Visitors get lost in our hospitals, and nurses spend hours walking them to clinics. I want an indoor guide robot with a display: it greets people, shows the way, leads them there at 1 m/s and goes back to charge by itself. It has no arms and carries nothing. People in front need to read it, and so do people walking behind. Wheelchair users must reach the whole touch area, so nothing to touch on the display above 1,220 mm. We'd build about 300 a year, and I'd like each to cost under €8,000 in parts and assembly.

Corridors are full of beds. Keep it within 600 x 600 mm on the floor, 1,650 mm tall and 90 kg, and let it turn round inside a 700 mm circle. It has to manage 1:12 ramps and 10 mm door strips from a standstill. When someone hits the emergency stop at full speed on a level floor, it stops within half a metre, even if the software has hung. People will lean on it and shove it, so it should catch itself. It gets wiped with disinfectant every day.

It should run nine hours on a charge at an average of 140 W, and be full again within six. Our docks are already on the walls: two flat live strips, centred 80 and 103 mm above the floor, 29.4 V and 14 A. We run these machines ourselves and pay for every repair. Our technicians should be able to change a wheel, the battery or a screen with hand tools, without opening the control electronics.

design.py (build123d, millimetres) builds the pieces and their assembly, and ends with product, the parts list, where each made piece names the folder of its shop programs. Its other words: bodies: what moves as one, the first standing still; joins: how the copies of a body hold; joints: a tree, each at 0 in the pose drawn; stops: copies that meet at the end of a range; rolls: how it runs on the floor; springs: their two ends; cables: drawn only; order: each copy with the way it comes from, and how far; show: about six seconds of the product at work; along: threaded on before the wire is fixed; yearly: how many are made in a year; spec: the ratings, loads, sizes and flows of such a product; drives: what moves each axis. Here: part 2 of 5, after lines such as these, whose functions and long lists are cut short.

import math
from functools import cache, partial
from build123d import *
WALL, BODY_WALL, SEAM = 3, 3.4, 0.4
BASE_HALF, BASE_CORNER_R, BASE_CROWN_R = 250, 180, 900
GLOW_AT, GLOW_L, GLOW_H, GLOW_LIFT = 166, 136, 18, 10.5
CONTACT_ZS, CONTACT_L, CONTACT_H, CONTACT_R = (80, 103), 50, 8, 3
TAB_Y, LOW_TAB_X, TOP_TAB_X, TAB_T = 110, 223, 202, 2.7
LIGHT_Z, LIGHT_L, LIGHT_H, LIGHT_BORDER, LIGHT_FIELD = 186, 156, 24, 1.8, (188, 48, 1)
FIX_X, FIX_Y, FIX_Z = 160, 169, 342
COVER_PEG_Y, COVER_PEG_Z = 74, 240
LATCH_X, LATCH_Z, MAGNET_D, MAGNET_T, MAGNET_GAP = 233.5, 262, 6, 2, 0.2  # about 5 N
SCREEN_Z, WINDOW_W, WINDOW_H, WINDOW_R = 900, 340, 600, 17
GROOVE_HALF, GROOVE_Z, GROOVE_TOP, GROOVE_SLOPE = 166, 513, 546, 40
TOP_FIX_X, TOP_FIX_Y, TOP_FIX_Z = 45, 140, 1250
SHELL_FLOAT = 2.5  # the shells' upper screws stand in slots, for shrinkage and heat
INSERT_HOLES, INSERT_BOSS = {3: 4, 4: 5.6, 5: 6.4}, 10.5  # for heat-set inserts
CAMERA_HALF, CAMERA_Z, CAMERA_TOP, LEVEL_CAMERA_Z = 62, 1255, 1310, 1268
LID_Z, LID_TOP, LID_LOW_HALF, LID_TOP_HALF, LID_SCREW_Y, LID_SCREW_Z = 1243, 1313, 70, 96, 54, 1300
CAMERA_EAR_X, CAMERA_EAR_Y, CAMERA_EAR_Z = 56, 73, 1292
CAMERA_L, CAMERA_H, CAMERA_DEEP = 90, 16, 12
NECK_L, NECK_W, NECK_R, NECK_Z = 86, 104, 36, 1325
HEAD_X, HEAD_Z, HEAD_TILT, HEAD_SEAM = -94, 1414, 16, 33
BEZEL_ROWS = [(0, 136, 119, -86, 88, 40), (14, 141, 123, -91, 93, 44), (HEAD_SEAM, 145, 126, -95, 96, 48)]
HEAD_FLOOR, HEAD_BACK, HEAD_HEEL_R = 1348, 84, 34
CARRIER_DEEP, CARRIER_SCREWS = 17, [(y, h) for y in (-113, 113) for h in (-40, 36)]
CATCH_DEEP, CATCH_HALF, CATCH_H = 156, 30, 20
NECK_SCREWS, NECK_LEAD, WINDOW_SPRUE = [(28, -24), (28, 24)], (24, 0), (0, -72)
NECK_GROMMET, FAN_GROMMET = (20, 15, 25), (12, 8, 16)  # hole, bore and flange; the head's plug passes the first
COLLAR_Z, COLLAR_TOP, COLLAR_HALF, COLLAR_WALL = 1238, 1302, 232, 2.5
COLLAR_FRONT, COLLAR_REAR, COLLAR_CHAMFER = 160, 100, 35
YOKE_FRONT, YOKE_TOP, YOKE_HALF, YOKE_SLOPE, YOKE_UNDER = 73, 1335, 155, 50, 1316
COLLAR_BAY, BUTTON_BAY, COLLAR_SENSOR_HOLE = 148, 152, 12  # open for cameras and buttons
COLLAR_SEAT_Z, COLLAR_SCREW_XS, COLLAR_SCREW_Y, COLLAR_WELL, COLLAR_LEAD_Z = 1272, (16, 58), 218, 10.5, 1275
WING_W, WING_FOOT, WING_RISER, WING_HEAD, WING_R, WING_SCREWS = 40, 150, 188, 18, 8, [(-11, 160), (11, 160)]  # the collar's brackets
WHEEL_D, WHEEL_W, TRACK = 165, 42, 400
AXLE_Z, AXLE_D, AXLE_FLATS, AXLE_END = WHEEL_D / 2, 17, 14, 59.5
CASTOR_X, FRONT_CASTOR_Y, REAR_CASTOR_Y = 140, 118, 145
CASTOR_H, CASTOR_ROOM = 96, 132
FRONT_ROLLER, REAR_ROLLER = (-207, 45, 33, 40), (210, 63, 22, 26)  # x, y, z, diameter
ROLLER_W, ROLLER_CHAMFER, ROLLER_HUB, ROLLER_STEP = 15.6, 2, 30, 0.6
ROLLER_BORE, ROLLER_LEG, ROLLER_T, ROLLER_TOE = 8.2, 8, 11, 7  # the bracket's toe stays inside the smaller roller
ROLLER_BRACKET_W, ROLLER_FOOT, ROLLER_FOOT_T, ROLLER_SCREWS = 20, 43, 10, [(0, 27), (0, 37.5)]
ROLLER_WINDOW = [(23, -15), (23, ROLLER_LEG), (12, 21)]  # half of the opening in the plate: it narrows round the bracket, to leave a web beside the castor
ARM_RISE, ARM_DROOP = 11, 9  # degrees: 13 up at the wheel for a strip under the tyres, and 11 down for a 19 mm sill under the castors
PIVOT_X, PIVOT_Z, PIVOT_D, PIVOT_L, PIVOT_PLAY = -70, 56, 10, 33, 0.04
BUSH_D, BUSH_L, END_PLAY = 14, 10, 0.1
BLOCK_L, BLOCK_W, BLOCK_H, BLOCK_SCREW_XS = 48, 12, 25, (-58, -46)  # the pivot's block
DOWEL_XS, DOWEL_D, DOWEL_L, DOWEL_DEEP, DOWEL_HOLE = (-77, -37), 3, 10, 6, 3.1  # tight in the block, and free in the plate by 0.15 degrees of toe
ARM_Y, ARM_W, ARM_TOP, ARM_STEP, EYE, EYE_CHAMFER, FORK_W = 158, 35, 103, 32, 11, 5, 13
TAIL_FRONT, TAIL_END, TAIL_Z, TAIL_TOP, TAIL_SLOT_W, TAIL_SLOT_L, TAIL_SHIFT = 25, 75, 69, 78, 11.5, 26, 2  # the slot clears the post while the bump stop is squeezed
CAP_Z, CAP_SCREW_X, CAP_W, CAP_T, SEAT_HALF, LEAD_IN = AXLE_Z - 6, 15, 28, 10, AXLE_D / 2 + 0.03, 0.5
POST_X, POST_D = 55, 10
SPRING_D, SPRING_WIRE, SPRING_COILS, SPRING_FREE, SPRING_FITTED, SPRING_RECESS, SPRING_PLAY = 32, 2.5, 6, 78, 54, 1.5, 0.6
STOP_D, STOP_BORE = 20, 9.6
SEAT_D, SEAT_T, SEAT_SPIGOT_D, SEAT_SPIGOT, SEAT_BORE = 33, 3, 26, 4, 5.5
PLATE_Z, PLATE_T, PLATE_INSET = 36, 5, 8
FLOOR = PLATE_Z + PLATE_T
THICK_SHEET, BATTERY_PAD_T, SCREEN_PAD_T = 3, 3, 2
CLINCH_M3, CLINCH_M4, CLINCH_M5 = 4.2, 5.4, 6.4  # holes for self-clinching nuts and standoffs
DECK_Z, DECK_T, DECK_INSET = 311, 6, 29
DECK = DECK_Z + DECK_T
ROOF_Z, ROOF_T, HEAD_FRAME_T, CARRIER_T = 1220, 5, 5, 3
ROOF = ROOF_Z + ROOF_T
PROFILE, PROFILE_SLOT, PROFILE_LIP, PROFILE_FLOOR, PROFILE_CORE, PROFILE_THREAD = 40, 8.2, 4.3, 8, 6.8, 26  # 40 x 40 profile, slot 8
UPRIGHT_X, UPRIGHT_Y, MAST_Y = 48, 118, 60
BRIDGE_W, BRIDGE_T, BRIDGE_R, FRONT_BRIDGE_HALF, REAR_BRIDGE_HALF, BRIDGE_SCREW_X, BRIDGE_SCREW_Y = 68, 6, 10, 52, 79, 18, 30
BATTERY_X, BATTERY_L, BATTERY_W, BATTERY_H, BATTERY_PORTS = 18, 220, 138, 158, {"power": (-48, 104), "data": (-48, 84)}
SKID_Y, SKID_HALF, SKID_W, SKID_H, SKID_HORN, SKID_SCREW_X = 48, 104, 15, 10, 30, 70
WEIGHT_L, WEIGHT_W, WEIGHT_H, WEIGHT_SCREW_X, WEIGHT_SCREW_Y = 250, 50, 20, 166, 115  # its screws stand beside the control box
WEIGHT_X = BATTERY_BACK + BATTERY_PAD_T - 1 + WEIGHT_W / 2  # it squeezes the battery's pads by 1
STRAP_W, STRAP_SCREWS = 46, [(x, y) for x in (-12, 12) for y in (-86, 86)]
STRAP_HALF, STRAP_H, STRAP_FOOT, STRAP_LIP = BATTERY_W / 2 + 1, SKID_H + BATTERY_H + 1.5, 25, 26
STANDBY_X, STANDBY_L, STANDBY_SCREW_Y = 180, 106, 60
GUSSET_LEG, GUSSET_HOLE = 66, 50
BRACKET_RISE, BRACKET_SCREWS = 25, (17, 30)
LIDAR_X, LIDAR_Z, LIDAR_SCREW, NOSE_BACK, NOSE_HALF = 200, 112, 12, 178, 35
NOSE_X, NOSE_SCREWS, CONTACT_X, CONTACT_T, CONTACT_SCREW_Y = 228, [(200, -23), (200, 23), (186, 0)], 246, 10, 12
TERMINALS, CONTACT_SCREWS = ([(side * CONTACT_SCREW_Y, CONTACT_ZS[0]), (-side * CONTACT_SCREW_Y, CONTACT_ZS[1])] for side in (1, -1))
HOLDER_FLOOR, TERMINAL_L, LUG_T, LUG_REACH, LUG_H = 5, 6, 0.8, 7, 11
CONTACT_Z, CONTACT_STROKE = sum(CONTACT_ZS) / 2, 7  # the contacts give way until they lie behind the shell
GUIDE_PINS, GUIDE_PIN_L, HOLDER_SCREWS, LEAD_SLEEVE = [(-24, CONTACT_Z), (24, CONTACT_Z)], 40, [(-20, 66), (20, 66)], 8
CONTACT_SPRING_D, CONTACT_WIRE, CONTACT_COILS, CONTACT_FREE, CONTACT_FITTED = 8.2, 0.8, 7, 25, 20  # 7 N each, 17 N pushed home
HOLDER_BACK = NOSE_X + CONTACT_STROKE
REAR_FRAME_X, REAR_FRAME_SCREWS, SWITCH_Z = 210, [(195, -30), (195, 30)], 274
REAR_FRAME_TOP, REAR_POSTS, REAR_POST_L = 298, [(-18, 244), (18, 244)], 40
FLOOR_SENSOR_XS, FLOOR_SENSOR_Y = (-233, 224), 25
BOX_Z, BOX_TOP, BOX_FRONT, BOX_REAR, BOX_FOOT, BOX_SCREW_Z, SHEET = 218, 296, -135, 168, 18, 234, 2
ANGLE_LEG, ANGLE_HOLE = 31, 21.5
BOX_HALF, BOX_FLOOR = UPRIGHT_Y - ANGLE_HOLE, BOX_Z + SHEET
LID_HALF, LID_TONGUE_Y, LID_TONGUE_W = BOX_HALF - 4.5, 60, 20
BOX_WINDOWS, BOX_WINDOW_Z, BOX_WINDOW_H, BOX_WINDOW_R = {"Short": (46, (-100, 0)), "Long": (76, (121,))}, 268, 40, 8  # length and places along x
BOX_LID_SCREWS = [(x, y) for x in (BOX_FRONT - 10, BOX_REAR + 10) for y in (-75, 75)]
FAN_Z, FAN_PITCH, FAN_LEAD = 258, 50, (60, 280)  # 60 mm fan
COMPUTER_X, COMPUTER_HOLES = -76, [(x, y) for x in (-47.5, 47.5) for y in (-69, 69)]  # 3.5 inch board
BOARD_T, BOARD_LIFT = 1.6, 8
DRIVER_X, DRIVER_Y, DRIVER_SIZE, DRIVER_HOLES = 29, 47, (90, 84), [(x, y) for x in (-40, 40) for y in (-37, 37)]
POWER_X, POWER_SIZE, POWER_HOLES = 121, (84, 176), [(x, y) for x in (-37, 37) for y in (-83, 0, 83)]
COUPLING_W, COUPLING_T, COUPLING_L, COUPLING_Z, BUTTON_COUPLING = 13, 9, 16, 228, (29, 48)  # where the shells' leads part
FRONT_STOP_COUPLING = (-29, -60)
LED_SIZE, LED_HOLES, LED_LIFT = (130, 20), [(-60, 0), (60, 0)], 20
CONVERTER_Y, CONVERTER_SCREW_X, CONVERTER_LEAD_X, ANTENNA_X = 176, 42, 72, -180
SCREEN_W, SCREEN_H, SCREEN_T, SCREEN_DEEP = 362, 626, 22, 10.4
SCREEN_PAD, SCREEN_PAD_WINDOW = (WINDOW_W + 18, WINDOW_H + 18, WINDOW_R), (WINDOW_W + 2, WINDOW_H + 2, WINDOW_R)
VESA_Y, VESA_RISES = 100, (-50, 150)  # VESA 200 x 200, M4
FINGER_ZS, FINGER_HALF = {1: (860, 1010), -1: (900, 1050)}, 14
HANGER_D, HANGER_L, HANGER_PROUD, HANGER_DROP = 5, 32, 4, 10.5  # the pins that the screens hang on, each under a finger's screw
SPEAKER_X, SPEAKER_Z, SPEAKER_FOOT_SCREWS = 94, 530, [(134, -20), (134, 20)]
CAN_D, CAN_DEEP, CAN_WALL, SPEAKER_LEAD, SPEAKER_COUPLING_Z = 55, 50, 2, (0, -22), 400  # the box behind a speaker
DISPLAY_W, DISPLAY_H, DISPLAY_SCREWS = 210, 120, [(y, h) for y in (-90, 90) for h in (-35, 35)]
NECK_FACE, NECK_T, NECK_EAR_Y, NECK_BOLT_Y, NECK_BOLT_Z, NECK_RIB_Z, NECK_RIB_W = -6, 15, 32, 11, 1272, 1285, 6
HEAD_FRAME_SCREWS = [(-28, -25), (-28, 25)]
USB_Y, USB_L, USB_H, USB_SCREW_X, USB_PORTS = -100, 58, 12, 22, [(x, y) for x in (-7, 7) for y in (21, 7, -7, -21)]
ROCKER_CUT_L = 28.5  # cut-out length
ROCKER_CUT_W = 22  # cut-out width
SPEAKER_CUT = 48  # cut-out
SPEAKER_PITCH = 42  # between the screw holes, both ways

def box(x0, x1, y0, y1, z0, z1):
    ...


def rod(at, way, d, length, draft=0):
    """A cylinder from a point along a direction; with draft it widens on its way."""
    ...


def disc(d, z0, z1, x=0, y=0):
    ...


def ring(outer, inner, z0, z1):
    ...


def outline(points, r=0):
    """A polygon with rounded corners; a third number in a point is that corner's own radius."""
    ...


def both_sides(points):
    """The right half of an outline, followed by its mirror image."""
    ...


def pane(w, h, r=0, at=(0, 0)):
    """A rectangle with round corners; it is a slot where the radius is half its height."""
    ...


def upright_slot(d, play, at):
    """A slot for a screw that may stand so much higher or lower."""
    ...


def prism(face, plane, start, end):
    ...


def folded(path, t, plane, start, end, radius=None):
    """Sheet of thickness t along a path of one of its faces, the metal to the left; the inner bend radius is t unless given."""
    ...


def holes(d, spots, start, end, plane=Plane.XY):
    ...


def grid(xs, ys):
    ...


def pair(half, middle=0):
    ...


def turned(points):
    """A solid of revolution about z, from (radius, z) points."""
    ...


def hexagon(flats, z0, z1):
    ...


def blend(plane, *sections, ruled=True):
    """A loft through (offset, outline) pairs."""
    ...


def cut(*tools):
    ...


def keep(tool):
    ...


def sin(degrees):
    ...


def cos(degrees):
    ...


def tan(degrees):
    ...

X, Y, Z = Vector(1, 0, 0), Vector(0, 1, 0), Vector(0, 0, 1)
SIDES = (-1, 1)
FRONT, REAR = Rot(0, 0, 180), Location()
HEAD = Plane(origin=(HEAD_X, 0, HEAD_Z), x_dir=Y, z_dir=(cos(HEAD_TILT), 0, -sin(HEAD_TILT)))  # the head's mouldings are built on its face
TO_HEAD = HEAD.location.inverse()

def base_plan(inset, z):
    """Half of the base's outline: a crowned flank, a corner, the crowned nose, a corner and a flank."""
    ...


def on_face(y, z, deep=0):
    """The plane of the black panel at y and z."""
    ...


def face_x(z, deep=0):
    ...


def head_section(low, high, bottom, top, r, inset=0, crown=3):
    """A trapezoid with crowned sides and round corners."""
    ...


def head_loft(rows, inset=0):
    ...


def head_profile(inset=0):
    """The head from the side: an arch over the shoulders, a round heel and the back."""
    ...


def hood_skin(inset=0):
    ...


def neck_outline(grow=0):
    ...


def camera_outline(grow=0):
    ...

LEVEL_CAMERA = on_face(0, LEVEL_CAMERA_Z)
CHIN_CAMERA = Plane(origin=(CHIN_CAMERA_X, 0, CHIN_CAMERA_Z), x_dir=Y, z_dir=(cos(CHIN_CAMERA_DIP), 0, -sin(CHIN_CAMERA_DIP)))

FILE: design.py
def make_camera_trim():
    low, tip = (CHIN_CAMERA.from_local_coords((0, v, 0)) for v in (-13, 14))
    side_view = [(CAMERA_EAR_X - WALL, 1250), (face_x(1250), 1250), (low.X, low.Z), (tip.X, tip.Z), (tip.X - 10, CAMERA_TOP), (CAMERA_EAR_X - WALL, CAMERA_TOP)]
    with BuildPart() as trim:
        add(prism(outline(side_view), Plane.XZ, -70, 70))
        keep(prism(camera_outline(), Plane.YZ, 40, 100))
        add(prism(pane(2 * CAMERA_EAR_Y + 12, 12, 6, (0, CAMERA_EAR_Z)), Plane.YZ, CAMERA_EAR_X - WALL, CAMERA_EAR_X))
        for seat in (LEVEL_CAMERA, CHIN_CAMERA):
            cut(prism(pane(CAMERA_L + 0.2, CAMERA_H + 0.6), seat, -2, -40 if seat is LEVEL_CAMERA else -2.4 - CAMERA_DEEP))
            cut(blend(seat, (-2.1, pane(76, 13, 6.5)), (0.1, pane(83, 20, 10))))
            for side in SIDES:
                end = seat.from_local_coords((side * CAMERA_L / 2, 0, -2 - CAMERA_DEEP / 2))
                cut(rod(end, Y * side, 3.4, 20), rod(end + Y * side * 3, Y * side, 6.4, 40))
        cut(prism(outline([(40, 1285), (70.4, 1285), (75.2, 1305.4), (40, 1305.4)]), Plane.XZ, -CAMERA_L / 2 - 0.1, CAMERA_L / 2 + 0.1))
        cut(*[rod((40, side * CAMERA_EAR_Y, CAMERA_EAR_Z), X, 3.4, 20) for side in SIDES])
    return trim.part


# ---------------------------------------------------------------- head and collar

def make_head_bezel():
    face, seam = BEZEL_ROWS[0][1:], BEZEL_ROWS[-1][1:]
    with BuildPart() as bezel:
        add(head_loft(BEZEL_ROWS))
        cut(head_loft(BEZEL_ROWS, WALL) - box(-200, 200, -200, 200, -1, 5.5))
        cut(blend(Plane.XY, (0, head_section(*face, 2)), (2.7, head_section(*face, 2.1))))
        cut(blend(Plane.XY, (HEAD_SEAM - 3, head_section(*seam, 1.5)), (HEAD_SEAM, head_section(*seam, 1.4))))
        cut(prism(pane(DISPLAY_W + 4, DISPLAY_H + 4, 3), Plane.XY, 0, 8))
        holes(8, [WINDOW_SPRUE], 0, 8)  # clears the stub of the window's sprue
        for y, h in CARRIER_SCREWS:
            add(rod((y, h, CARRIER_DEEP), -Z, 6, CARRIER_DEEP - 4, 0.75))
            cut(rod((y, h, CARRIER_DEEP), -Z, 2.4, 11, -0.6))
    return bezel.part


def make_face_window():
    with BuildPart() as window:
        add(prism(head_section(*BEZEL_ROWS[0][1:], 2.3), Plane.XY, 0, 2.7))
        cut(blend(Plane.XY, (0, head_section(109, 99, -66, 57, 18, crown=2)), (0.8, head_section(109, 99, -66, 57, 18, 6, crown=2))))
    return window.part


def head_cover_opening(grow=0):
    corners = [(120 + grow, -9 - grow, 7 + grow), (108 + grow, 78 + grow, 38 + grow)]
    return prism(outline(both_sides(corners)), Plane.XY, CATCH_DEEP, 200)


def make_head_shell():
    seam = BEZEL_ROWS[-1][1:]
    with BuildPart() as hood:
        add(hood_skin())
        cut(hood_skin(WALL))
        lip = blend(Plane.XY, (HEAD_SEAM - 2.7, head_section(*seam, 1.7)), (HEAD_SEAM, head_section(*seam, 1.6)))
        add(lip - blend(Plane.XY, (HEAD_SEAM - 2.7, head_section(*seam, 2.8)), (HEAD_SEAM, head_section(*seam, 2.9))))
        add((head_profile(2) - head_profile(4.5)) & head_cover_opening(2))  # a ledge for the cover
        cut(head_cover_opening(-3), head_cover_opening(SEAM) - head_profile(2.5))
        cut(*[TO_HEAD * tool for tool in neck_passages(-HEAD.y_dir)])
    return hood.part


def neck_passages(way=-Z, length=9):
    """The holes in the head's floor for its bracket, its lead and two screws."""
    slant = -way.X * WALL
    plan = outline([(-9, -42), (13, -42), (13, -14), (38, -14), (38, 14), (13, 14), (13, 42), (-9, 42)], 2)
    screw_holes = [Pos(*spot) * Face(Wire.make_circle((4.5 + slant) / 2)) for spot in NECK_SCREWS]
    return [Solid.extrude(Pos(slant / 2, 0, HEAD_FLOOR + WALL) * face, way * length) for face in (plan, *screw_holes)]


def make_head_cover():
    edge, catch = CATCH_HALF - 0.1, CATCH_DEEP - 0.05
    arm = [(edge + 0.2, 182), (edge, catch), (edge + 0.8, catch - 0.6), (edge + 0.8, catch - 1.2), (edge - 0.6, catch - 4), (edge - 1.7, catch - 4), (edge - 2.1, 182)]
    with BuildPart() as cover:
        add(head_profile() - head_profile(2.5))
        keep(head_cover_opening())
        cut(box(-14, 14, 76.5, 80, CATCH_DEEP, 200))
        for side in SIDES:  # snap arms that catch in the display carrier; their ramps let go when the cover is prised at its notch
            blade = prism(outline([(side * y, deep) for y, deep in arm]), Plane.XZ, -CATCH_H - 8, -CATCH_H + 8)
            add(blade & blend(Plane.XY, (catch - 5, pane(90, 10, 0, (0, CATCH_H))), (183, pane(90, 11, 0, (0, CATCH_H)))) & head_profile(1))
    return cover.part


def make_neck_sleeve():
    with BuildPart() as sleeve:
        add(prism(neck_outline(), Plane.XY, NECK_Z, HEAD_FLOOR))
        cut(prism(neck_outline(-2.5), Plane.XY, NECK_Z, HEAD_FLOOR) - box(16, 60, -60, 60, HEAD_FLOOR - WALL, HEAD_FLOOR))
        cut(HEAD * head_profile(), *neck_passages())
    return sleeve.part


def collar_skin(front, inset=0):
    """One front horn of the collar, or its rear half with the raised yoke; a room inside is open below and at the seam. The cameras look out between the horns."""
    reach, corner = (COLLAR_FRONT, COLLAR_CHAMFER) if front else (COLLAR_REAR, 8)

    def plan(z):
        shrink = inset + (z - COLLAR_Z) * tan(1)
        x, y, c = reach - shrink, COLLAR_HALF - shrink, corner - shrink * 0.6
        return z, outline([(u, v, r) for v, u, r in both_sides([(y, 0.5 + shrink - 3 * inset, 0), (y, x - c, 8 - shrink), (y - c, x, 8 - shrink)])])

    def bay(z):
        return z, pane(4 * reach, 2 * (COLLAR_BAY + inset + (z - COLLAR_Z) * tan(1)))

    def yoke(z):
        shrink = inset + (z - COLLAR_Z) * tan(1)
        near, far = YOKE_FRONT + shrink, reach - shrink
        return z, pane(far - near, 2 * (YOKE_HALF + (YOKE_TOP - z) * tan(YOKE_SLOPE) - inset / cos(YOKE_SLOPE)), 0, ((near + far) / 2, 0))

    with BuildPart() as collar:
        add(blend(Plane.XY, plan(COLLAR_Z - inset), plan(COLLAR_TOP - inset)))
        if front:
            cut(blend(Plane.XY, bay(COLLAR_Z - 5), bay(COLLAR_TOP + 5)), box(-50, 300, -300, 0, COLLAR_Z - 5, COLLAR_TOP + 5))
        else:
            add(blend(Plane.XY, yoke(COLLAR_TOP - inset), yoke(YOKE_TOP - inset)))
    return collar.part.solid()


def shoulder_room(grow=0):
    """The body's shoulders, with a little air round them."""
    rows = [(COLLAR_Z - 4, 211, 73, 194), (1270, 204, 71, 186), (COLLAR_TOP + 2, 187, 69, 161)]
    sections = []
    for z, wide, deep, edge in ((row[0], *(size + grow for size in row[1:])) for row in rows):
        with BuildSketch() as sketch:
            with BuildLine():
                for s in SIDES:
                    ThreePointArc((s * deep, s * edge), (0, s * wide), (-s * deep, s * edge))
                    Line((-s * deep, s * edge), (-s * deep, -s * edge))
            make_face()
        sections.append((z, sketch.face()))
    return blend(Plane.XY, *sections, ruled=False)


def button_bay(grow=0):
    return prism(outline(both_sides([(BUTTON_BAY + 4 + grow, COLLAR_Z - 5), (BUTTON_BAY - 1 + grow, YOKE_UNDER + grow, 10)])), Plane.YZ, 60, COLLAR_REAR + 60)


COLLAR_SCREWS = grid(COLLAR_SCREW_XS, pair(COLLAR_SCREW_Y))


def collar_wells(spots, grow=0):
    """The screws' wells reach down from the collar's roof to its brackets."""
    floor = COLLAR_SEAT_Z + COLLAR_WALL - grow
    return [rod((x, y, floor), Z, COLLAR_WELL + 2 * grow, COLLAR_TOP + 1 - grow - floor, 1) for x, y in spots]


def collar_piece(front):
    spots = [(x, y) for x, y in COLLAR_SCREWS if y > 0 or not front]
    with BuildPart() as collar:
        add(collar_skin(front))
        cut(collar_skin(front, COLLAR_WALL))
        cut(shoulder_room())
        add(collar_wells(spots, COLLAR_WALL))
        for x, y in spots:  # a rib ties each well to the side wall
            rib = outline([(x + u, z) for u, z in both_sides([(0.5, COLLAR_SEAT_Z + 1), (0.8, COLLAR_TOP - 1)])])
            add(prism(rib, Plane.XZ, -y, math.copysign(COLLAR_HALF - COLLAR_WALL, -y)))
        cut(*collar_wells(spots))
        holes(6, spots, COLLAR_SEAT_Z, COLLAR_SEAT_Z + COLLAR_WALL)
    return collar.part


def on_collar(side):
    """The middle of a chamfered front corner."""
    z, out = (COLLAR_Z + COLLAR_TOP) / 2, Vector(cos(45) * cos(1), side * sin(45) * cos(1), sin(1))
    foot = Vector(COLLAR_FRONT - COLLAR_CHAMFER / 2, side * (COLLAR_HALF - COLLAR_CHAMFER / 2), COLLAR_Z)
    across = Z.cross(out).normalized()
    return Plane(origin=foot + out.cross(across) * (z - COLLAR_Z), x_dir=across, z_dir=out)


def collar_horn(side, drilled=True):
    with BuildPart() as horn:
        add(collar_piece(True))
        if drilled:
            cut(on_collar(1) * disc(COLLAR_SENSOR_HOLE, -5, 1))
        if side < 0:
            mirror(about=Plane.XZ, mode=Mode.REPLACE)
    return horn.part


def make_left_collar_horn():
    return collar_horn(1)


def make_right_collar_horn():
    return collar_horn(-1)


def make_rear_collar():
    with BuildPart() as collar:
        add(collar_piece(False))
        cut(button_bay())
    return collar.part


def make_collar_bracket():
    """It rises from the top plate and passes the side seam; both halves of the collar are screwed to its head."""
    under, reach, (inner, outer) = COLLAR_SEAT_Z - ROOF_T, COLLAR_SCREW_XS[1] + WING_HEAD / 2, pair(WING_HEAD / 2, COLLAR_SCREW_Y)
    plan = both_sides([(WING_W / 2, WING_FOOT), (WING_W / 2, inner, 3), (reach, inner, 4), (reach, outer, 4)])
    with BuildPart() as bracket:
        add(folded([(WING_FOOT, ROOF), (WING_RISER, ROOF), (WING_RISER, under), (outer, under)], ROOF_T, Plane.YZ, -reach, reach, WING_R))
        keep(prism(outline(plan), Plane.XY, ROOF, COLLAR_SEAT_Z))
        holes(6, WING_SCREWS, ROOF, ROOF + ROOF_T)
        holes(5, [(side * x, COLLAR_SCREW_Y) for side in SIDES for x in COLLAR_SCREW_XS], under, COLLAR_SEAT_Z)
    return bracket.part


# ---------------------------------------------------------------- chassis

UPRIGHTS = grid(pair(UPRIGHT_X), pair(UPRIGHT_Y))
CASTORS = grid([-CASTOR_X], pair(FRONT_CASTOR_Y)) + grid([CASTOR_X], pair(REAR_CASTOR_Y))
BRIDGE_SCREWS, REAR_BRIDGE_SCREWS = (grid(pair(BRIDGE_SCREW_X, x), pair(BRIDGE_SCREW_Y)) for x in pair(CASTOR_X))
WEIGHT_SCREWS, SKID_SCREWS = grid([WEIGHT_SCREW_X], pair(WEIGHT_SCREW_Y)), grid(pair(SKID_SCREW_X), pair(SKID_Y))
POSTS, CAP_SCREWS, BLOCK_SCREWS, DOWELS = ([(x, y) for y in pair(ARM_Y) for x in xs] for xs in ([POST_X], pair(CAP_SCREW_X), BLOCK_SCREW_XS, DOWEL_XS))
FLOOR_SENSOR_SCREWS, STANDBY_SCREWS = grid(FLOOR_SENSOR_XS, pair(FLOOR_SENSOR_Y)), grid([STANDBY_X], pair(STANDBY_SCREW_Y))
CONTACT_LEADS = [(y, z + way * LUG_REACH) for (y, z), way in zip(TERMINALS, (1, -1))]
BUTTON_COUPLINGS = grid(BUTTON_COUPLING[:1], pair(BUTTON_COUPLING[1])) + [FRONT_STOP_COUPLING]
ROLLERS = [Pos(x, side * y, z) * Rot(0, 0, 90 - 90 * side) for x, y, z, _ in (FRONT_ROLLER, REAR_ROLLER) for side in SIDES]
ROLLER_FEET = [tuple((at * Pos(*spot)).position)[:2] for at in ROLLERS for spot in ROLLER_SCREWS]
GUSSET_FEET = grid(pair(PROFILE / 2 + GUSSET_HOLE), pair(MAST_Y))
BRACKET_FEET = [(s * (FIX_X - back), y) for s in SIDES for y in pair(FIX_Y) for back in BRACKET_SCREWS]
TOP_BRACKET_FEET = [(back - TOP_FIX_X, y) for y in pair(TOP_FIX_Y) for back in BRACKET_SCREWS]
CONVERTER_SCREWS = grid(pair(CONVERTER_SCREW_X), pair(CONVERTER_Y))
SPEAKER = Plane(origin=(SPEAKER_X, 0, SPEAKER_Z), x_dir=Y, z_dir=(cos(GROOVE_SLOPE), 0, sin(GROOVE_SLOPE)))
SPEAKER_SCREWS = grid(pair(SPEAKER_PITCH / 2), pair(SPEAKER_PITCH / 2))
SCREEN = on_face(0, SCREEN_Z, SCREEN_DEEP)
FAN_SCREWS = grid(pair(FAN_PITCH / 2), pair(FAN_PITCH / 2, FAN_Z))


def ahead(spots):
    """Spots of a piece that is built facing +x, once it faces the nose."""
    return [(-x, -y) for x, y in spots]


def base_plate(inset, t):
    half = Solid.extrude(Face(base_plan(inset, 0)), Z * t)
    return [half, FRONT * half]


def make_lower_plate():
    inner = (TRACK - WHEEL_W) / 2 - 2
    with BuildPart() as plate:
        add(base_plate(PLATE_INSET, PLATE_T))
        holes(CASTOR_ROOM, CASTORS, 0, PLATE_T)
        for side in SIDES:
            bay = [(-82, inner, 5), (-82, 260), (260, 260), (260, REAR_CASTOR_Y), (CASTOR_X, REAR_CASTOR_Y), (100, inner)]
            cut(prism(outline([(x, side * y, *r) for x, y, *r in bay]), Plane.XY, 0, PLATE_T))
        cut(*[at * prism(outline(both_sides(ROLLER_WINDOW), 3), Plane.XY, -50, 0) for at in ROLLERS])
        holes(DOWEL_HOLE, DOWELS, 0, PLATE_T)  # reamed: the dowels set the wheels' direction
        cut(*[rod((x, y, PLATE_T - LEAD_IN), Z, DOWEL_HOLE, LEAD_IN, 45) for x, y in DOWELS])
        cut(*[prism(pane(8, 16, 2, (x, 0)), Plane.XY, 0, PLATE_T) for x in FLOOR_SENSOR_XS])  # the floor sensors' plugs pass
        holes(10, CAP_SCREWS, 0, PLATE_T)  # a wheel is unclamped from below
        holes(9, UPRIGHTS, 0, PLATE_T)
        holes(6.6, BLOCK_SCREWS, 0, PLATE_T)
        holes(6, REAR_BRIDGE_SCREWS, 0, PLATE_T)
        holes(5.5, POSTS, 0, PLATE_T)
        holes(5, BRIDGE_SCREWS + STRAP_SCREWS + ROLLER_FEET, 0, PLATE_T)
        holes(4.8, ahead(NOSE_SCREWS) + SKID_SCREWS, 0, PLATE_T)
        holes(4, grid(pair(LOW_TAB_X), pair(TAB_Y)) + FLOOR_SENSOR_SCREWS + REAR_FRAME_SCREWS, 0, PLATE_T)
    return plate.part


def bridge(half, castor_y, screw_holes):
    with BuildPart() as hat:
        add(folded(both_sides([(-castor_y - 22, CASTOR_H), (-half, CASTOR_H), (-half, FLOOR)]), BRIDGE_T, Plane.YZ, -BRIDGE_W / 2, BRIDGE_W / 2, BRIDGE_R))
        holes(10.5, grid([0], pair(castor_y)), CASTOR_H, CASTOR_H + BRIDGE_T)
        for d, spots in screw_holes.items():
            holes(d, spots, FLOOR, CASTOR_H + BRIDGE_T)
    return hat.part


def make_front_bridge():
    return bridge(FRONT_BRIDGE_HALF, FRONT_CASTOR_Y, {6: grid(pair(BRIDGE_SCREW_X), pair(BRIDGE_SCREW_Y))})


def make_rear_bridge():
    return bridge(REAR_BRIDGE_HALF, REAR_CASTOR_Y, {5: grid(pair(BRIDGE_SCREW_X), pair(BRIDGE_SCREW_Y)), 6: grid([WEIGHT_SCREW_X - CASTOR_X], pair(WEIGHT_SCREW_Y))})


def tapped_hole(at, way, d, thread, drilled):
    """A blind thread at its major diameter, and the tap drill's hole under it."""
    core = d - PITCH[d]
    cut(Plane(origin=at, z_dir=way) * turned([(0, 0), (d / 2, 0), (d / 2, thread), (core / 2, thread), (core / 2, drilled), (0, drilled + 0.3 * core)]))


PITCH = {3: 0.5, 4: 0.7, 5: 0.8, 6: 1, 8: 1.25, 10: 1.5}
CAP_TAPS = [((x, 0, CAP_Z), Z, 5, 12, 15) for x in pair(CAP_SCREW_X)]
CONTACT_TAPS = [((y, 0, 0), Z, 3, 6, 7.5) for y in pair(CONTACT_SCREW_Y)]


def make_balance_weight():
    with BuildPart() as weight:
        Box(WEIGHT_W, WEIGHT_L, WEIGHT_H, align=(Align.CENTER, Align.CENTER, Align.MIN))
        holes(6.6, grid([WEIGHT_SCREW_X - WEIGHT_X], pair(WEIGHT_SCREW_Y)), 0, WEIGHT_H)
    return weight.part


def roller_bracket_blank(axle_z):
    foot, back = FLOOR - axle_z, ROLLER_LEG + ROLLER_T
    angle = [(ROLLER_LEG, -ROLLER_TOE, 1), (back, -ROLLER_TOE, 2), (back, foot, 1.5), (ROLLER_FOOT, foot), (ROLLER_FOOT, foot + ROLLER_FOOT_T), (ROLLER_LEG, foot + ROLLER_FOOT_T, 6)]
    return prism(outline(angle), Plane.YZ, *pair(ROLLER_BRACKET_W / 2))


def roller_bracket(axle_z):
    with BuildPart() as bracket:
        add(roller_bracket_blank(axle_z))
        holes(5.5, ROLLER_SCREWS, FLOOR - axle_z, FLOOR - axle_z + ROLLER_FOOT_T)
        cut(rod((0, ROLLER_LEG, 0), Y, 6, ROLLER_T))
    return bracket.part


def make_front_roller_bracket():
    return roller_bracket(FRONT_ROLLER[2])


def make_rear_roller_bracket():
    return roller_bracket(REAR_ROLLER[2])


def roller(d, step=0):
    with BuildPart() as wheel:
        Cylinder(d / 2, ROLLER_W - 2 * step)
        chamfer(wheel.edges().filter_by(GeomType.CIRCLE), ROLLER_CHAMFER)
        if step:
            Cylinder(ROLLER_HUB / 2, ROLLER_W)
        Hole(ROLLER_BORE / 2)
    return wheel.part


def make_front_guard_roller():
    return roller(FRONT_ROLLER[3], ROLLER_STEP)


def make_rear_guard_roller():
    return roller(REAR_ROLLER[3])


PIVOT = Plane(origin=(PIVOT_X, 0, PIVOT_Z), x_dir=X, z_dir=Y)
SPRING_Z = TAIL_TOP - SPRING_RECESS
BLOCK_TAPS = [((x, 0, FLOOR), Z, 6, 13, 16) for x in BLOCK_SCREW_XS]


def pivot_bore(d, width):
    """With a lead-in at both ends."""
    half = [(width / 2, 0), (width / 2, d / 2 + LEAD_IN), (width / 2 - LEAD_IN, d / 2)]
    return PIVOT * turned([(r, z) for z, r in both_sides(half)])


def spring_recess():
    """The tail moves forward as it rises, so the spring has play to the rear."""
    d = SPRING_D + SPRING_PLAY
    return pane(d + TAIL_SHIFT, d, d, (POST_X + TAIL_SHIFT / 2, 0))


def tail_slot():
    return pane(TAIL_SLOT_L, TAIL_SLOT_W, TAIL_SLOT_W, (POST_X + TAIL_SHIFT, 0))


def make_wheel_arm():
    """From the front: a fork for the pivot, the seat that the axle's flat is clamped in, and the tail under the spring."""
    (nose, heel), foot, flat = pair(EYE, PIVOT_X), PIVOT_Z - EYE, AXLE_Z + AXLE_FLATS / 2
    side_view = [(nose, ARM_TOP), (nose, foot), (heel, foot), (heel, CAP_Z), (-SEAT_HALF, CAP_Z), (-SEAT_HALF, flat), (SEAT_HALF, flat), (SEAT_HALF, CAP_Z),
                 (TAIL_FRONT, CAP_Z), (TAIL_FRONT, TAIL_Z), (TAIL_END, TAIL_Z), (TAIL_END, TAIL_TOP), (ARM_STEP, TAIL_TOP), (ARM_STEP, ARM_TOP)]
    with BuildPart() as arm:
        add(prism(outline(side_view), Plane.XZ, *pair(ARM_W / 2)))
        chamfer(arm.edges().filter_by(Axis.Y).group_by(Axis.Z)[0], EYE_CHAMFER)
        cut(box(nose, heel, *pair(FORK_W / 2), foot, CAP_Z), pivot_bore(BUSH_D, ARM_W))
        cut(prism(spring_recess(), Plane.XY, SPRING_Z, TAIL_TOP), prism(tail_slot(), Plane.XY, TAIL_Z, TAIL_TOP))
        for tap in CAP_TAPS:
            tapped_hole(*tap)
    return arm.part


def make_pivot_block():
    front = PIVOT_X - EYE
    with BuildPart() as block:
        add(box(front, front + BLOCK_L, *pair(BLOCK_W / 2), FLOOR, FLOOR + BLOCK_H))
        cut(pivot_bore(PIVOT_D, BLOCK_W), rod((front, 0, PIVOT_Z), X, 5, EYE))
        holes(DOWEL_D, grid(DOWEL_XS, [0]), FLOOR, FLOOR + DOWEL_DEEP + 1)
        for tap in BLOCK_TAPS:
            tapped_hole(*tap)
    return block.part


def make_pivot_pin():
    with BuildPart() as pin:
        Cylinder((PIVOT_D - PIVOT_PLAY) / 2, PIVOT_L)
        chamfer(pin.edges().filter_by(GeomType.CIRCLE), LEAD_IN)
    return pin.part


def make_axle_cap():
    with BuildPart() as cap:
        add(prism(pane(2 * CAP_SCREW_X + 18, CAP_W, 3), Plane.XY, 0, CAP_T))
        holes(5.5, grid(pair(CAP_SCREW_X), [0]), 0, CAP_T)
    return cap.part


def meets_stop(z, swing):
    """The height at which a face of the swung tail meets the rim of a rubber stop, beside the slot."""
    reach = POST_X - PIVOT_X + math.sqrt(STOP_D ** 2 - TAIL_SLOT_W ** 2) / 2
    return round(PIVOT_Z + (z - PIVOT_Z) / cos(swing) + reach * tan(swing), 1)


SEAT_Z = SPRING_Z + SPRING_FITTED
POST_L = SEAT_Z - SEAT_SPIGOT - FLOOR
DROOP_L, BUMP_L = meets_stop(TAIL_Z, -ARM_DROOP) - FLOOR, SEAT_Z - SEAT_SPIGOT - meets_stop(SPRING_Z, ARM_RISE)
POST_TAPS = [((0, 0, 0), Z, 5, 13, 16), ((0, 0, POST_L), -Z, 5, 13, 16)]


def make_spring_post():
    with BuildPart() as post:
        add(disc(POST_D, 0, POST_L))
        chamfer(post.edges().filter_by(GeomType.CIRCLE), LEAD_IN)
        for tap in POST_TAPS:
            tapped_hole(*tap)
    return post.part


def make_spring_seat():
    with BuildPart() as seat:
        add([disc(SEAT_D, 0, SEAT_T), disc(SEAT_SPIGOT_D, -SEAT_SPIGOT, 0)])
        chamfer(seat.edges().sort_by(Axis.Z)[0], LEAD_IN)
        cut(disc(SEAT_BORE, -SEAT_SPIGOT, SEAT_T))
    return seat.part


def tube(outer, inner, length):
    with BuildPart() as piece:
        add(ring(outer, inner, 0, length))
    return piece.part


def make_wheel_spring():
    return tube(SPRING_D, SPRING_D - 2 * SPRING_WIRE, SPRING_FITTED)


def make_droop_stop():
    return tube(STOP_D, STOP_BORE, DROOP_L)


def make_bump_stop():
    return tube(STOP_D, STOP_BORE, BUMP_L)


def profile_corners():
    """The 40 x 40 profile with a T-slot in each face."""
    half, mouth, lip = PROFILE / 2, PROFILE_SLOT / 2, PROFILE / 2 - PROFILE_LIP
    face = both_sides([(half - 2, half), (mouth, half), (mouth, lip), (10, lip), (10, 13), (5, PROFILE_FLOOR)])
    return [(x * cos(a) - y * sin(a), x * sin(a) + y * cos(a)) for a in range(0, 360, 90) for x, y in face]


def profile(length):
    with BuildPart() as bar:
        add(prism(outline(profile_corners()), Plane.XY, 0, length))
        cut(disc(PROFILE_CORE, 0, length), disc(8, 0, PROFILE_THREAD), disc(8, length - PROFILE_THREAD, length))
    return bar.part


def make_base_upright():
    return profile(DECK_Z - FLOOR)


HANGER_ZS = sorted(z - HANGER_DROP for zs in FINGER_ZS.values() for z in zs)


def make_mast():
    with BuildPart() as mast:
        add(profile(ROOF_Z - DECK))
        holes(HANGER_D, [(0, z - DECK) for z in HANGER_ZS], *pair(PROFILE / 2), Plane.XZ)
    return mast.part


def make_battery_bracket():
    """One on each side; the battery slides in between them and under their lips."""
    path = [(-STRAP_HALF - STRAP_FOOT, FLOOR), (-STRAP_HALF, FLOOR), (-STRAP_HALF, FLOOR + STRAP_H), (STRAP_LIP - STRAP_HALF, FLOOR + STRAP_H)]
    with BuildPart() as strap:
        add(folded(path, THICK_SHEET, Plane.YZ, -STRAP_W / 2, STRAP_W / 2))
        holes(6, [(x, y) for x, y in STRAP_SCREWS if y < 0], FLOOR, FLOOR + THICK_SHEET)
    return strap.part


def skid_outline():
    """From the side: a ramp that leads the battery on, and a horn that stops it."""
    stop = BATTERY_X - BATTERY_L / 2
    return outline([(-SKID_HALF, 0), (SKID_HALF, 0), (SKID_HALF, BRIDGE_T - 1), (SKID_HALF - 20, SKID_H), (stop, SKID_H), (stop, SKID_HORN, 3), (-SKID_HALF, SKID_HORN, 3)])


def make_battery_skid():
    with BuildPart() as skid:
        add(prism(skid_outline(), Plane.XZ, -SKID_W / 2, SKID_W / 2))
        holes(4, grid(pair(SKID_SCREW_X), [0]), 0, SKID_H)
    return skid.part


def pad(face, t):
    with BuildPart() as piece:
        extrude(face, amount=t)
    return piece.part

def make_battery_pad():
    return pad(pane(58, WEIGHT_H - 2, 3), BATTERY_PAD_T)


def make_lidar_bracket():
    web, lidar_screws = (NOSE_X - THICK_SHEET, NOSE_X, Plane.YZ), grid(pair(LIDAR_SCREW, LIDAR_X), pair(LIDAR_SCREW))
    with BuildPart() as bracket:
        add(folded([(NOSE_BACK, FLOOR), (NOSE_X, FLOOR), (NOSE_X, LIDAR_Z), (NOSE_BACK, LIDAR_Z)], THICK_SHEET, Plane.XZ, -NOSE_HALF, NOSE_HALF))
        holes(CLINCH_M4, NOSE_SCREWS, FLOOR, FLOOR + THICK_SHEET)
        holes(8.5, lidar_screws, FLOOR, FLOOR + THICK_SHEET)  # for screw and driver
        holes(4.5, lidar_screws, LIDAR_Z - THICK_SHEET, LIDAR_Z)
        holes(3.6, HOLDER_SCREWS, *web)
        holes(CONTACT_SPRING_D + 1.3, GUIDE_PINS, *web)
        holes(LEAD_SLEEVE, CONTACT_LEADS, *web)
    return bracket.part


def make_contact_guide():
    """Behind the bracket's web: two barrels for the holder's pins and springs, and two sleeves that lead the wires through the steel."""
    face, back = NOSE_X - THICK_SHEET, HOLDER_BACK - GUIDE_PIN_L
    with BuildPart() as guide:
        add(prism(pane(62, 42, 4, (0, CONTACT_Z - 10.5)), Plane.YZ, face - 4, face))
        add([rod((face, y, z), -X, 13, face - back) for y, z in GUIDE_PINS])
        add([rod((face, y, z), -X, 8, 9) for y, z in HOLDER_SCREWS])
        add([rod((face, y, z), X, LEAD_SLEEVE - 0.4, THICK_SHEET - 0.3) for y, z in CONTACT_LEADS])
        holes(6.4, GUIDE_PINS, back, face, Plane.YZ)
        holes(CONTACT_SPRING_D + 0.8, GUIDE_PINS, HOLDER_BACK - CONTACT_FITTED, face, Plane.YZ)
        holes(5.6, CONTACT_LEADS, back, NOSE_X, Plane.YZ)
        holes(2.3, HOLDER_SCREWS, back, face, Plane.YZ)
    return guide.part


def make_contact_holder():
    span = CONTACT_ZS[1] - CONTACT_ZS[0]
    with BuildPart() as holder:
        add(prism(pane(62, span + 14, 4, (0, CONTACT_Z)), Plane.YZ, HOLDER_BACK, CONTACT_X - 1))
        for z in CONTACT_ZS:
            add(prism(pane(CONTACT_L + 2.4, CONTACT_H + 2.4, CONTACT_H, (0, z)), Plane.YZ, CONTACT_X - 1, BASE_HALF + 1))
            cut(prism(pane(CONTACT_L + 0.4, CONTACT_H + 0.4, CONTACT_H, (0, z)), Plane.YZ, CONTACT_X, BASE_HALF + 1))
        cut(prism(pane(34, span + 9, 2, (0, CONTACT_Z)), Plane.YZ, HOLDER_BACK, CONTACT_X - HOLDER_FLOOR))
        holes(3.4, CONTACT_SCREWS, HOLDER_BACK, CONTACT_X, Plane.YZ)
        holes(5.6, TERMINALS, HOLDER_BACK, CONTACT_X, Plane.YZ)
        holes(INSERT_HOLES[5], GUIDE_PINS, HOLDER_BACK, CONTACT_X - 1, Plane.YZ)
    return holder.part


def make_contact_spring():
    return tube(CONTACT_SPRING_D, CONTACT_SPRING_D - 2 * CONTACT_WIRE, CONTACT_FITTED)


def make_charging_contact():
    with BuildPart() as contact:
        extrude(pane(CONTACT_L, CONTACT_H, CONTACT_H / 2), amount=CONTACT_T)
        fillet(contact.faces().sort_by(Axis.Z)[-1].edges(), CONTACT_R)
        for tap in CONTACT_TAPS:
            tapped_hole(*tap)
    return contact.part


def make_rear_frame():
    """It stands on the lower plate; its top is screwed through slots to two posts on the control box's lid."""
    face = (REAR_FRAME_X - SHEET, REAR_FRAME_X, Plane.YZ)
    with BuildPart() as frame:
        add(folded([(186, FLOOR), (REAR_FRAME_X, FLOOR), (REAR_FRAME_X, REAR_FRAME_TOP)], SHEET, Plane.XZ, -44, 44))
        add(prism(pane(168, 84, 6, (0, 210)), Plane.YZ, *face[:2]))
        holes(5.2, REAR_FRAME_SCREWS, FLOOR, FLOOR + SHEET)
        holes(CLINCH_M3, [(y, LIGHT_Z) for y, _ in LED_HOLES], *face)
        holes(5.2, grid(pair(COVER_PEG_Y), [COVER_PEG_Z]), *face)
        cut(*[prism(upright_slot(5, 1.5, spot), Plane.YZ, *face[:2]) for spot in REAR_POSTS])
        cut(prism(pane(ROCKER_CUT_W, ROCKER_CUT_L + 0.2, 0, (0, SWITCH_Z)), Plane.YZ, *face[:2]), prism(pane(48, 110, 10, (0, 152)), Plane.YZ, *face[:2]))
    return frame.part


def make_tray_bracket():
    """Its slots let it be pushed up to the tray before it is tightened."""
    with BuildPart() as bracket:
        add(folded([(0, ANGLE_LEG), (0, 0), (ANGLE_LEG, 0)], THICK_SHEET, Plane.XY, -9, 9))
        cut(prism(pane(8, 6, 3, (ANGLE_HOLE, 0)), Plane.XZ, 0, -THICK_SHEET), prism(pane(8, 6, 3, (ANGLE_HOLE, 0)), Plane.YZ, 0, THICK_SHEET))
    return bracket.part


def make_control_tray():
    """It is wired on the bench, and goes in with the harness hanging from its windows."""
    with BuildPart() as tray:
        add(folded(both_sides([(-BOX_HALF, BOX_TOP), (-BOX_HALF, BOX_Z)]), SHEET, Plane.YZ, BOX_FRONT - BOX_FOOT, BOX_REAR + BOX_FOOT))
        holes(CLINCH_M5, grid(TRAY_SCREW_XS, [BOX_SCREW_Z]), -BOX_HALF, BOX_HALF, Plane.XZ)
        for length, xs in BOX_WINDOWS.values():
            cut(*[prism(pane(length, BOX_WINDOW_H, BOX_WINDOW_R, (x, BOX_WINDOW_Z)), Plane.XZ, -BOX_HALF, BOX_HALF) for x in xs])
        holes(CLINCH_M3, BOARD_POSTS, BOX_Z, BOX_FLOOR)
        holes(CLINCH_M4, BOX_LID_SCREWS, BOX_Z, BOX_FLOOR)
    return tray.part


TRAY_SCREW_XS = pair(PROFILE / 2 + ANGLE_HOLE, UPRIGHT_X)
BOARD_POSTS = [(x + u, y + v) for x, y, spots in ((COMPUTER_X, 0, COMPUTER_HOLES), (DRIVER_X, -DRIVER_Y, DRIVER_HOLES), (DRIVER_X, DRIVER_Y, DRIVER_HOLES), (POWER_X, 0, POWER_HOLES)) for u, v in spots]


def make_fan_wall():
    face = (BOX_FRONT, BOX_FRONT + SHEET, Plane.YZ)
    with BuildPart() as wall:
        add(folded([(BOX_FRONT - BOX_FOOT, BOX_FLOOR), (face[1], BOX_FLOOR), (face[1], BOX_TOP + 5)], SHEET, Plane.XZ, -LID_HALF, LID_HALF))
        holes(5.2, BOX_LID_SCREWS[:2], BOX_FLOOR, BOX_FLOOR + SHEET)
        holes(CLINCH_M4, FAN_SCREWS, *face)
        holes(54, [(0, FAN_Z)], *face)
        holes(FAN_GROMMET[0], [FAN_LEAD], *face)
        cut(*[box(*face[:2], *pair(LID_TONGUE_W / 2 + 0.6, y), BOX_TOP - SHEET, BOX_TOP + 0.6) for y in pair(LID_TONGUE_Y)])
    return wall.part


def make_control_lid():
    """It slides in from behind, past the rising leads, until its tongues stand in the fan wall."""
    tip, front, rear, end, top = BOX_FRONT - 4, BOX_FRONT + SHEET + 1, BOX_REAR - SHEET, BOX_REAR + BOX_FOOT, BOX_TOP - SHEET
    inner, outer = pair(LID_TONGUE_W / 2, LID_TONGUE_Y)
    edge = [(100, tip - 5), (100, front), (outer, front), (outer, tip, 3), (inner, tip, 3), (inner, front), (35, front, 5), (35, 32, 10)]
    with BuildPart() as lid:
        add(folded([(tip - 1, top), (rear, top), (rear, BOX_FLOOR), (end, BOX_FLOOR)], SHEET, Plane.XZ, -LID_HALF, LID_HALF))
        cut(prism(outline([(x, y, *r) for y, x, *r in both_sides(edge)]), Plane.XY, top, BOX_TOP))
        holes(5.2, BOX_LID_SCREWS[2:], BOX_FLOOR, BOX_FLOOR + SHEET)
        cut(*[prism(Rot(0, 0, 90) * pane(44, 6, 3, (FAN_Z, y)), Plane.YZ, rear, BOX_REAR) for y in range(-78, 79, 12) if abs(y) > 20])
        cut(prism(pane(30, 24, 4, (0, SWITCH_Z + 2)), Plane.YZ, rear, BOX_REAR))
        holes(4.5, REAR_POSTS, rear, BOX_REAR, Plane.YZ)
    return lid.part


def board(size, spots):
    with BuildPart() as laminate:
        extrude(pane(*size), amount=BOARD_T)
        holes(3.2, spots, 0, BOARD_T)
    return laminate.part


def make_driver_board():
    return board(DRIVER_SIZE, DRIVER_HOLES)


def make_power_board():
    return board(POWER_SIZE, POWER_HOLES)


def make_light_board():
    return board(LED_SIZE, LED_HOLES)


def make_slit_diffuser():
    with BuildPart() as lens:
        extrude(pane(GLOW_L + 14, GLOW_H + 10, 3), amount=-2)
        add([disc(6, -2, -GLOW_LIFT, *spot) for spot in LED_HOLES])
        holes(2.3, LED_HOLES, -1.5, -GLOW_LIFT)
    return lens.part


def make_upper_plate():
    with BuildPart() as plate:
        add(base_plate(DECK_INSET, DECK_T))
        cut(prism(pane(60, 66, 10), Plane.XY, 0, DECK_T))
        holes(60, grid(pair(150), pair(104)), 0, DECK_T)  # air to the vents, and the driver's way to the weight
        holes(26, grid(pair(CONVERTER_LEAD_X), pair(CONVERTER_Y)), 0, DECK_T)
        holes(12.5, [(ANTENNA_X, 0)], 0, DECK_T)
        holes(10, BOX_LID_SCREWS[2:], 0, DECK_T)  # for the driver
        holes(9, UPRIGHTS + grid([0], pair(MAST_Y)), 0, DECK_T)
        holes(5, GUSSET_FEET, 0, DECK_T)
        holes(4, BRACKET_FEET + CONVERTER_SCREWS + STANDBY_SCREWS + SPEAKER_FOOT_SCREWS + ahead(SPEAKER_FOOT_SCREWS) + grid([-TOP_TAB_X], pair(TAB_Y)), 0, DECK_T)
    return plate.part


# ---------------------------------------------------------------- body frame

def make_mast_gusset():
    with BuildPart() as gusset:
        add(folded([(0, GUSSET_LEG), (0, 0), (GUSSET_LEG, 0)], PLATE_T, Plane.XZ, -18, 18))
        holes(6, [(GUSSET_HOLE, 0)], 0, PLATE_T)
        holes(6, [(0, GUSSET_HOLE)], 0, PLATE_T, Plane.YZ)
    return gusset.part


def shell_bracket(opening):
    with BuildPart() as bracket:
        add(folded([(-BRACKET_SCREWS[1] - 7, 0), (0, 0), (0, opening.bounding_box().max.Y + 5.3)], THICK_SHEET, Plane.XZ, -9, 9))
        holes(4.5, [(-back, 0) for back in BRACKET_SCREWS], 0, THICK_SHEET)
        cut(prism(opening, Plane.YZ, -THICK_SHEET, 0))
    return bracket.part


def make_shell_bracket():
    return shell_bracket(Pos(0, BRACKET_RISE) * Face(Wire.make_circle(CLINCH_M4 / 2)))  # takes an M4 clinch nut at the rear


def make_top_shell_bracket():
    return shell_bracket(upright_slot(5, SHELL_FLOAT, (0, BRACKET_RISE)))


def screen_bracket(side):
    """An angle between a screen's back and the side of a mast. Its fingers pass those of the other screen's bracket, and hook over the mast's pins."""
    web, low, high = MAST_Y + PROFILE / 2, VESA_RISES[0] - 20, VESA_RISES[1] + 24
    with BuildPart() as bracket:
        add(SCREEN * folded([(VESA_Y + 12, -SCREEN_T), (web, -SCREEN_T), (web, -120)], SHEET, Plane.XZ, -high, -low))
        fingers = [spot for z in FINGER_ZS[side] for spot in ((24, z - FINGER_HALF, 3), (-12, z - FINGER_HALF, 3), (-12, z + FINGER_HALF, 3), (24, z + FINGER_HALF, 3))]
        keep(prism(outline([(120, 1100), (120, 800), (24, 800), *fingers, (24, 1100)]), Plane.XZ, -150, 0))
        holes(4.8, grid([VESA_Y], VESA_RISES), -SCREEN_T - SHEET, 0, SCREEN)
        holes(6, grid([0], FINGER_ZS[side]), -150, 0, Plane.XZ)
        for z, play in zip(FINGER_ZS[side], (0.5, 0)):  # the upper notch sets the height
            half, top = HANGER_D / 2 + 0.2, z - HANGER_DROP + HANGER_D / 2 + play
            cut(prism(outline(both_sides([(half + 2.5, z - FINGER_HALF - 1), (half, z - FINGER_HALF + 1.5), (half, top, 1)])), Plane.XZ, -150, 0))
        if side < 0:
            mirror(about=Plane.XZ, mode=Mode.REPLACE)
    return bracket.part


def make_right_screen_bracket():
    return screen_bracket(1)


def make_left_screen_bracket():
    return screen_bracket(-1)


def make_screen_pad():
    return pad(pane(*SCREEN_PAD) - pane(*SCREEN_PAD_WINDOW), SCREEN_PAD_T)


SPEAKER_KNEE = SPEAKER.from_local_coords((0, -36, 0))


def make_speaker_bracket():
    top, knee = SPEAKER.from_local_coords((0, 29, 0)), SPEAKER_KNEE
    with BuildPart() as bracket:
        add(folded([(knee.X + 26, DECK + SHEET), (knee.X, DECK + SHEET), (knee.X, knee.Z), (top.X, top.Z)], SHEET, Plane.XZ, -32, 32))
        holes(4.5, SPEAKER_FOOT_SCREWS, DECK, DECK + SHEET)
        holes(SPEAKER_CUT, [(0, 0)], -SHEET, 0, SPEAKER)
        holes(3.6, SPEAKER_SCREWS, -SHEET, 0, SPEAKER)
    return bracket.part


def speaker_can(inset=0):
    return rod((0, 0, 0), -Z, CAN_D - 2 * inset, CAN_DEEP - inset, -1)


def make_speaker_box():
    """It shuts in the back of the cone; the lead's hole is sealed after wiring."""
    with BuildPart() as can:
        add([speaker_can(), prism(pane(CAN_D + 2, CAN_D + 2, 6), Plane.XY, -CAN_WALL, 0)])
        add([rod((x, y, 0), -Z, 6.4, 8, -1) for x, y in SPEAKER_SCREWS])
        cut(speaker_can(CAN_WALL))
        holes(2.3, SPEAKER_SCREWS, -8, 0)
        holes(3.2, [SPEAKER_LEAD], -CAN_DEEP, CAN_WALL - CAN_DEEP)
    return can.part


def make_top_plate():
    with BuildPart() as plate:
        extrude(pane(2 * TOP_FIX_X, 2 * (WING_RISER - ROOF_T), 6), amount=ROOF_T)
        cut(prism(pane(28, 64, 8, (20, 0)), Plane.XY, 0, ROOF_T))
        holes(9, grid([0], pair(MAST_Y)), 0, ROOF_T)
        cut(*[prism(pane(COUPLING_T + 0.3, COUPLING_W + 0.3, 0, spot), Plane.XY, 0, ROOF_T) for spot in BUTTON_COUPLINGS])
        holes(5, HEAD_FRAME_SCREWS + WING_SCREWS + ahead(WING_SCREWS), 0, ROOF_T)
        holes(4, TOP_BRACKET_FEET + grid(pair(USB_SCREW_X), [USB_Y]), 0, ROOF_T)
    return plate.part


def make_head_frame():
    top, face = LID_SCREW_Z + 10, (NECK_FACE - HEAD_FRAME_T, NECK_FACE)
    with BuildPart() as frame:
        add(folded([(-38, ROOF), (NECK_FACE, ROOF), (NECK_FACE, top)], HEAD_FRAME_T, Plane.XZ, -38, 38))
        add(prism(pane(2 * LID_SCREW_Y + 20, 24, 4, (0, top - 12)), Plane.YZ, *face))
        cut(prism(pane(NECK_RIB_W + 0.4, 60, 0, (0, NECK_RIB_Z + 29)), Plane.YZ, *face))
        holes(5.5, HEAD_FRAME_SCREWS, ROOF, ROOF + HEAD_FRAME_T)
        holes(5, grid(pair(NECK_BOLT_Y), [NECK_BOLT_Z]), *face, Plane.YZ)
        holes(4.8, grid(pair(LID_SCREW_Y), [LID_SCREW_Z]), *face, Plane.YZ)
    return frame.part


NECK_TOP, NECK_EAR_T = HEAD_FLOOR + WALL, 10


def neck_bracket_outline():
    return outline(both_sides([(19, NECK_BOLT_Z - 10, 4), (19, NECK_TOP - NECK_EAR_T, 8.5), (NECK_EAR_Y + 8, NECK_TOP - NECK_EAR_T, 1), (NECK_EAR_Y + 8, NECK_TOP, 1)]))


def neck_rib_outline():
    return pane(NECK_RIB_W, 50, 2.5, (0, NECK_RIB_Z + 25))


def make_head_bracket():
    with BuildPart() as bracket:
        add(prism(neck_bracket_outline(), Plane.YZ, NECK_FACE, NECK_FACE + NECK_T))
        add(prism(neck_rib_outline(), Plane.YZ, NECK_FACE - THICK_SHEET, NECK_FACE))
        holes(5.5, grid(pair(NECK_BOLT_Y), [NECK_BOLT_Z]), NECK_FACE, NECK_FACE + NECK_T, Plane.YZ)
        holes(4.5, NECK_EARS, NECK_TOP - NECK_EAR_T, NECK_TOP)
    return bracket.part


NECK_EARS = grid([NECK_FACE + NECK_T / 2], pair(NECK_EAR_Y))


def make_display_carrier():
    def spot(deep, h=None):
        h = (NECK_TOP - HEAD_Z + deep * sin(HEAD_TILT)) / cos(HEAD_TILT) if h is None else h
        p = HEAD.from_local_coords((0, h, deep))
        return p.X, p.Z

    face, back = (CARRIER_DEEP, CARRIER_DEEP + CARRIER_T), CATCH_DEEP + CARRIER_T
    with BuildPart() as carrier:
        add(folded([spot(CARRIER_DEEP, 40), spot(CARRIER_DEEP), spot(back), spot(back, CATCH_H + 16)], CARRIER_T, Plane.XZ, -45, 45))
        add(prism(pane(240, 92, 6, (0, -2)), HEAD, *face))
        cut(prism(pane(150, 50, 8, (0, 2)), HEAD, *face), prism(pane(2 * CATCH_HALF, 14, 0, (0, CATCH_H)), HEAD, CATCH_DEEP, back))
        holes(3.6, CARRIER_SCREWS + DISPLAY_SCREWS, *face, HEAD)
        holes(CLINCH_M4, NECK_EARS + NECK_SCREWS, NECK_TOP, NECK_TOP + CARRIER_T)
        holes(NECK_GROMMET[0], [NECK_LEAD], NECK_TOP, NECK_TOP + CARRIER_T)
    return carrier.part


def make_seam_tongue():
    """Bonded inside the front body shell, it keeps the rear one in line."""
    with BuildPart() as tongue:
        add(prism(outline([(-16, -1.4), (-8, -0.55), (0, 0), (8, -0.8), (14, -2.4), (14, -3.6), (-16, -3.6)]), Plane.XZ, -20, 20))
    return tongue.part


# ---------------------------------------------------------------- bought parts

def solid(*shapes, less=()):
    with BuildPart() as piece:
        add(list(shapes))
        if less:
            cut(*less)
    return piece.part


@cache
def make_screw(name):
    standard, size = name.split()
    d, length = map(float, size.lstrip("M").split("x"))
    r = d / 2
    head = {"ISO7380": [(r, 0), (BUTTON_HEADS.get(d, 0) / 2, 0), (BUTTON_HEADS.get(d, 0) / 2, 0.1 * d), (0.7 * d, 0.4 * d), (0.36 * d, 0.55 * d), (0, 0.55 * d)],
            "ISO4762": [(r, 0), (0.75 * d + 0.5, 0), (0.75 * d + 0.5, d), (0, d)],
            "ISO10642": [(r, -0.62 * d), (1.12 * d, 0), (0, 0)],
            "TAPPING": [(r, 0), (2.75, 0), (2.75, 1.4), (1.8, 2.4), (0, 2.4)]}[standard]
    top = head[-1][1]
    return solid(turned([(0, -length), (0.8 * r, -length), (r, 0.2 * r - length), *head]), less=[hexagon(0.6 * d, top - 0.35 * d, top + 1)])


BUTTON_HEADS = {3: 5.7, 4: 7.6, 5: 9.5, 6: 10.5, 8: 14}


def make_set_screw():
    return solid(turned([(0, -6), (1.9, -6), (2.5, -5.4), (2.5, 0), (0, 0)]), less=[hexagon(2.5, -2.3, 1)])


def make_lock_nut(d, flats, high, whole):
    return solid(hexagon(flats, 0, high), disc(0.9 * flats, high, whole), less=[disc(d, 0, whole)])


def make_nut(d, flats, high):
    return solid(hexagon(flats, 0, high), less=[disc(d, 0, high)])


def make_insert(d, length):
    return solid(ring(INSERT_HOLES[d], d, -length, 0))


def make_clinch_nut(d):
    body, high, shank = CLINCH_NUTS[d]
    return solid(disc(body, 0, high), disc(shank, -0.9, 0), less=[disc(d, -1, high)])


CLINCH_NUTS = {3: (6.3, 1.5, CLINCH_M3), 4: (7.9, 2, CLINCH_M4), 5: (8.7, 2, CLINCH_M5)}


def make_magnet():
    return solid(disc(MAGNET_D, 0, MAGNET_T))


def make_ring_terminal():
    barrel = Pos(LUG_REACH, 0) * ring(4.5, 2.4, LUG_T, LUG_H)
    return solid(disc(6.6, 0, LUG_T), box(0, LUG_REACH + 2.4, -2.4, 2.4, 0, LUG_T), barrel, less=[disc(3.2, 0, LUG_T)])


def make_slot_nut():
    section = both_sides([(4.35, -6.4), (6.75, -4), (6.75, 0), (3.9, 0), (3.9, 1.2)])
    return solid(prism(outline(section), Plane.YZ, -8, 14), Pos(11.5, 0, -5.95) * Solid.make_sphere(1.75), less=[disc(5, -7, 2)])


def make_standoff(length):
    with BuildPart() as standoff:
        add(disc(8.3, 0, length))
        chamfer(standoff.edges().filter_by(GeomType.CIRCLE), 0.6)
        keep(Rot(0, 0, 30) * hexagon(7, 0, length))
        cut(disc(4, 0, 10), disc(4, length - 10, length))
    return standoff.part
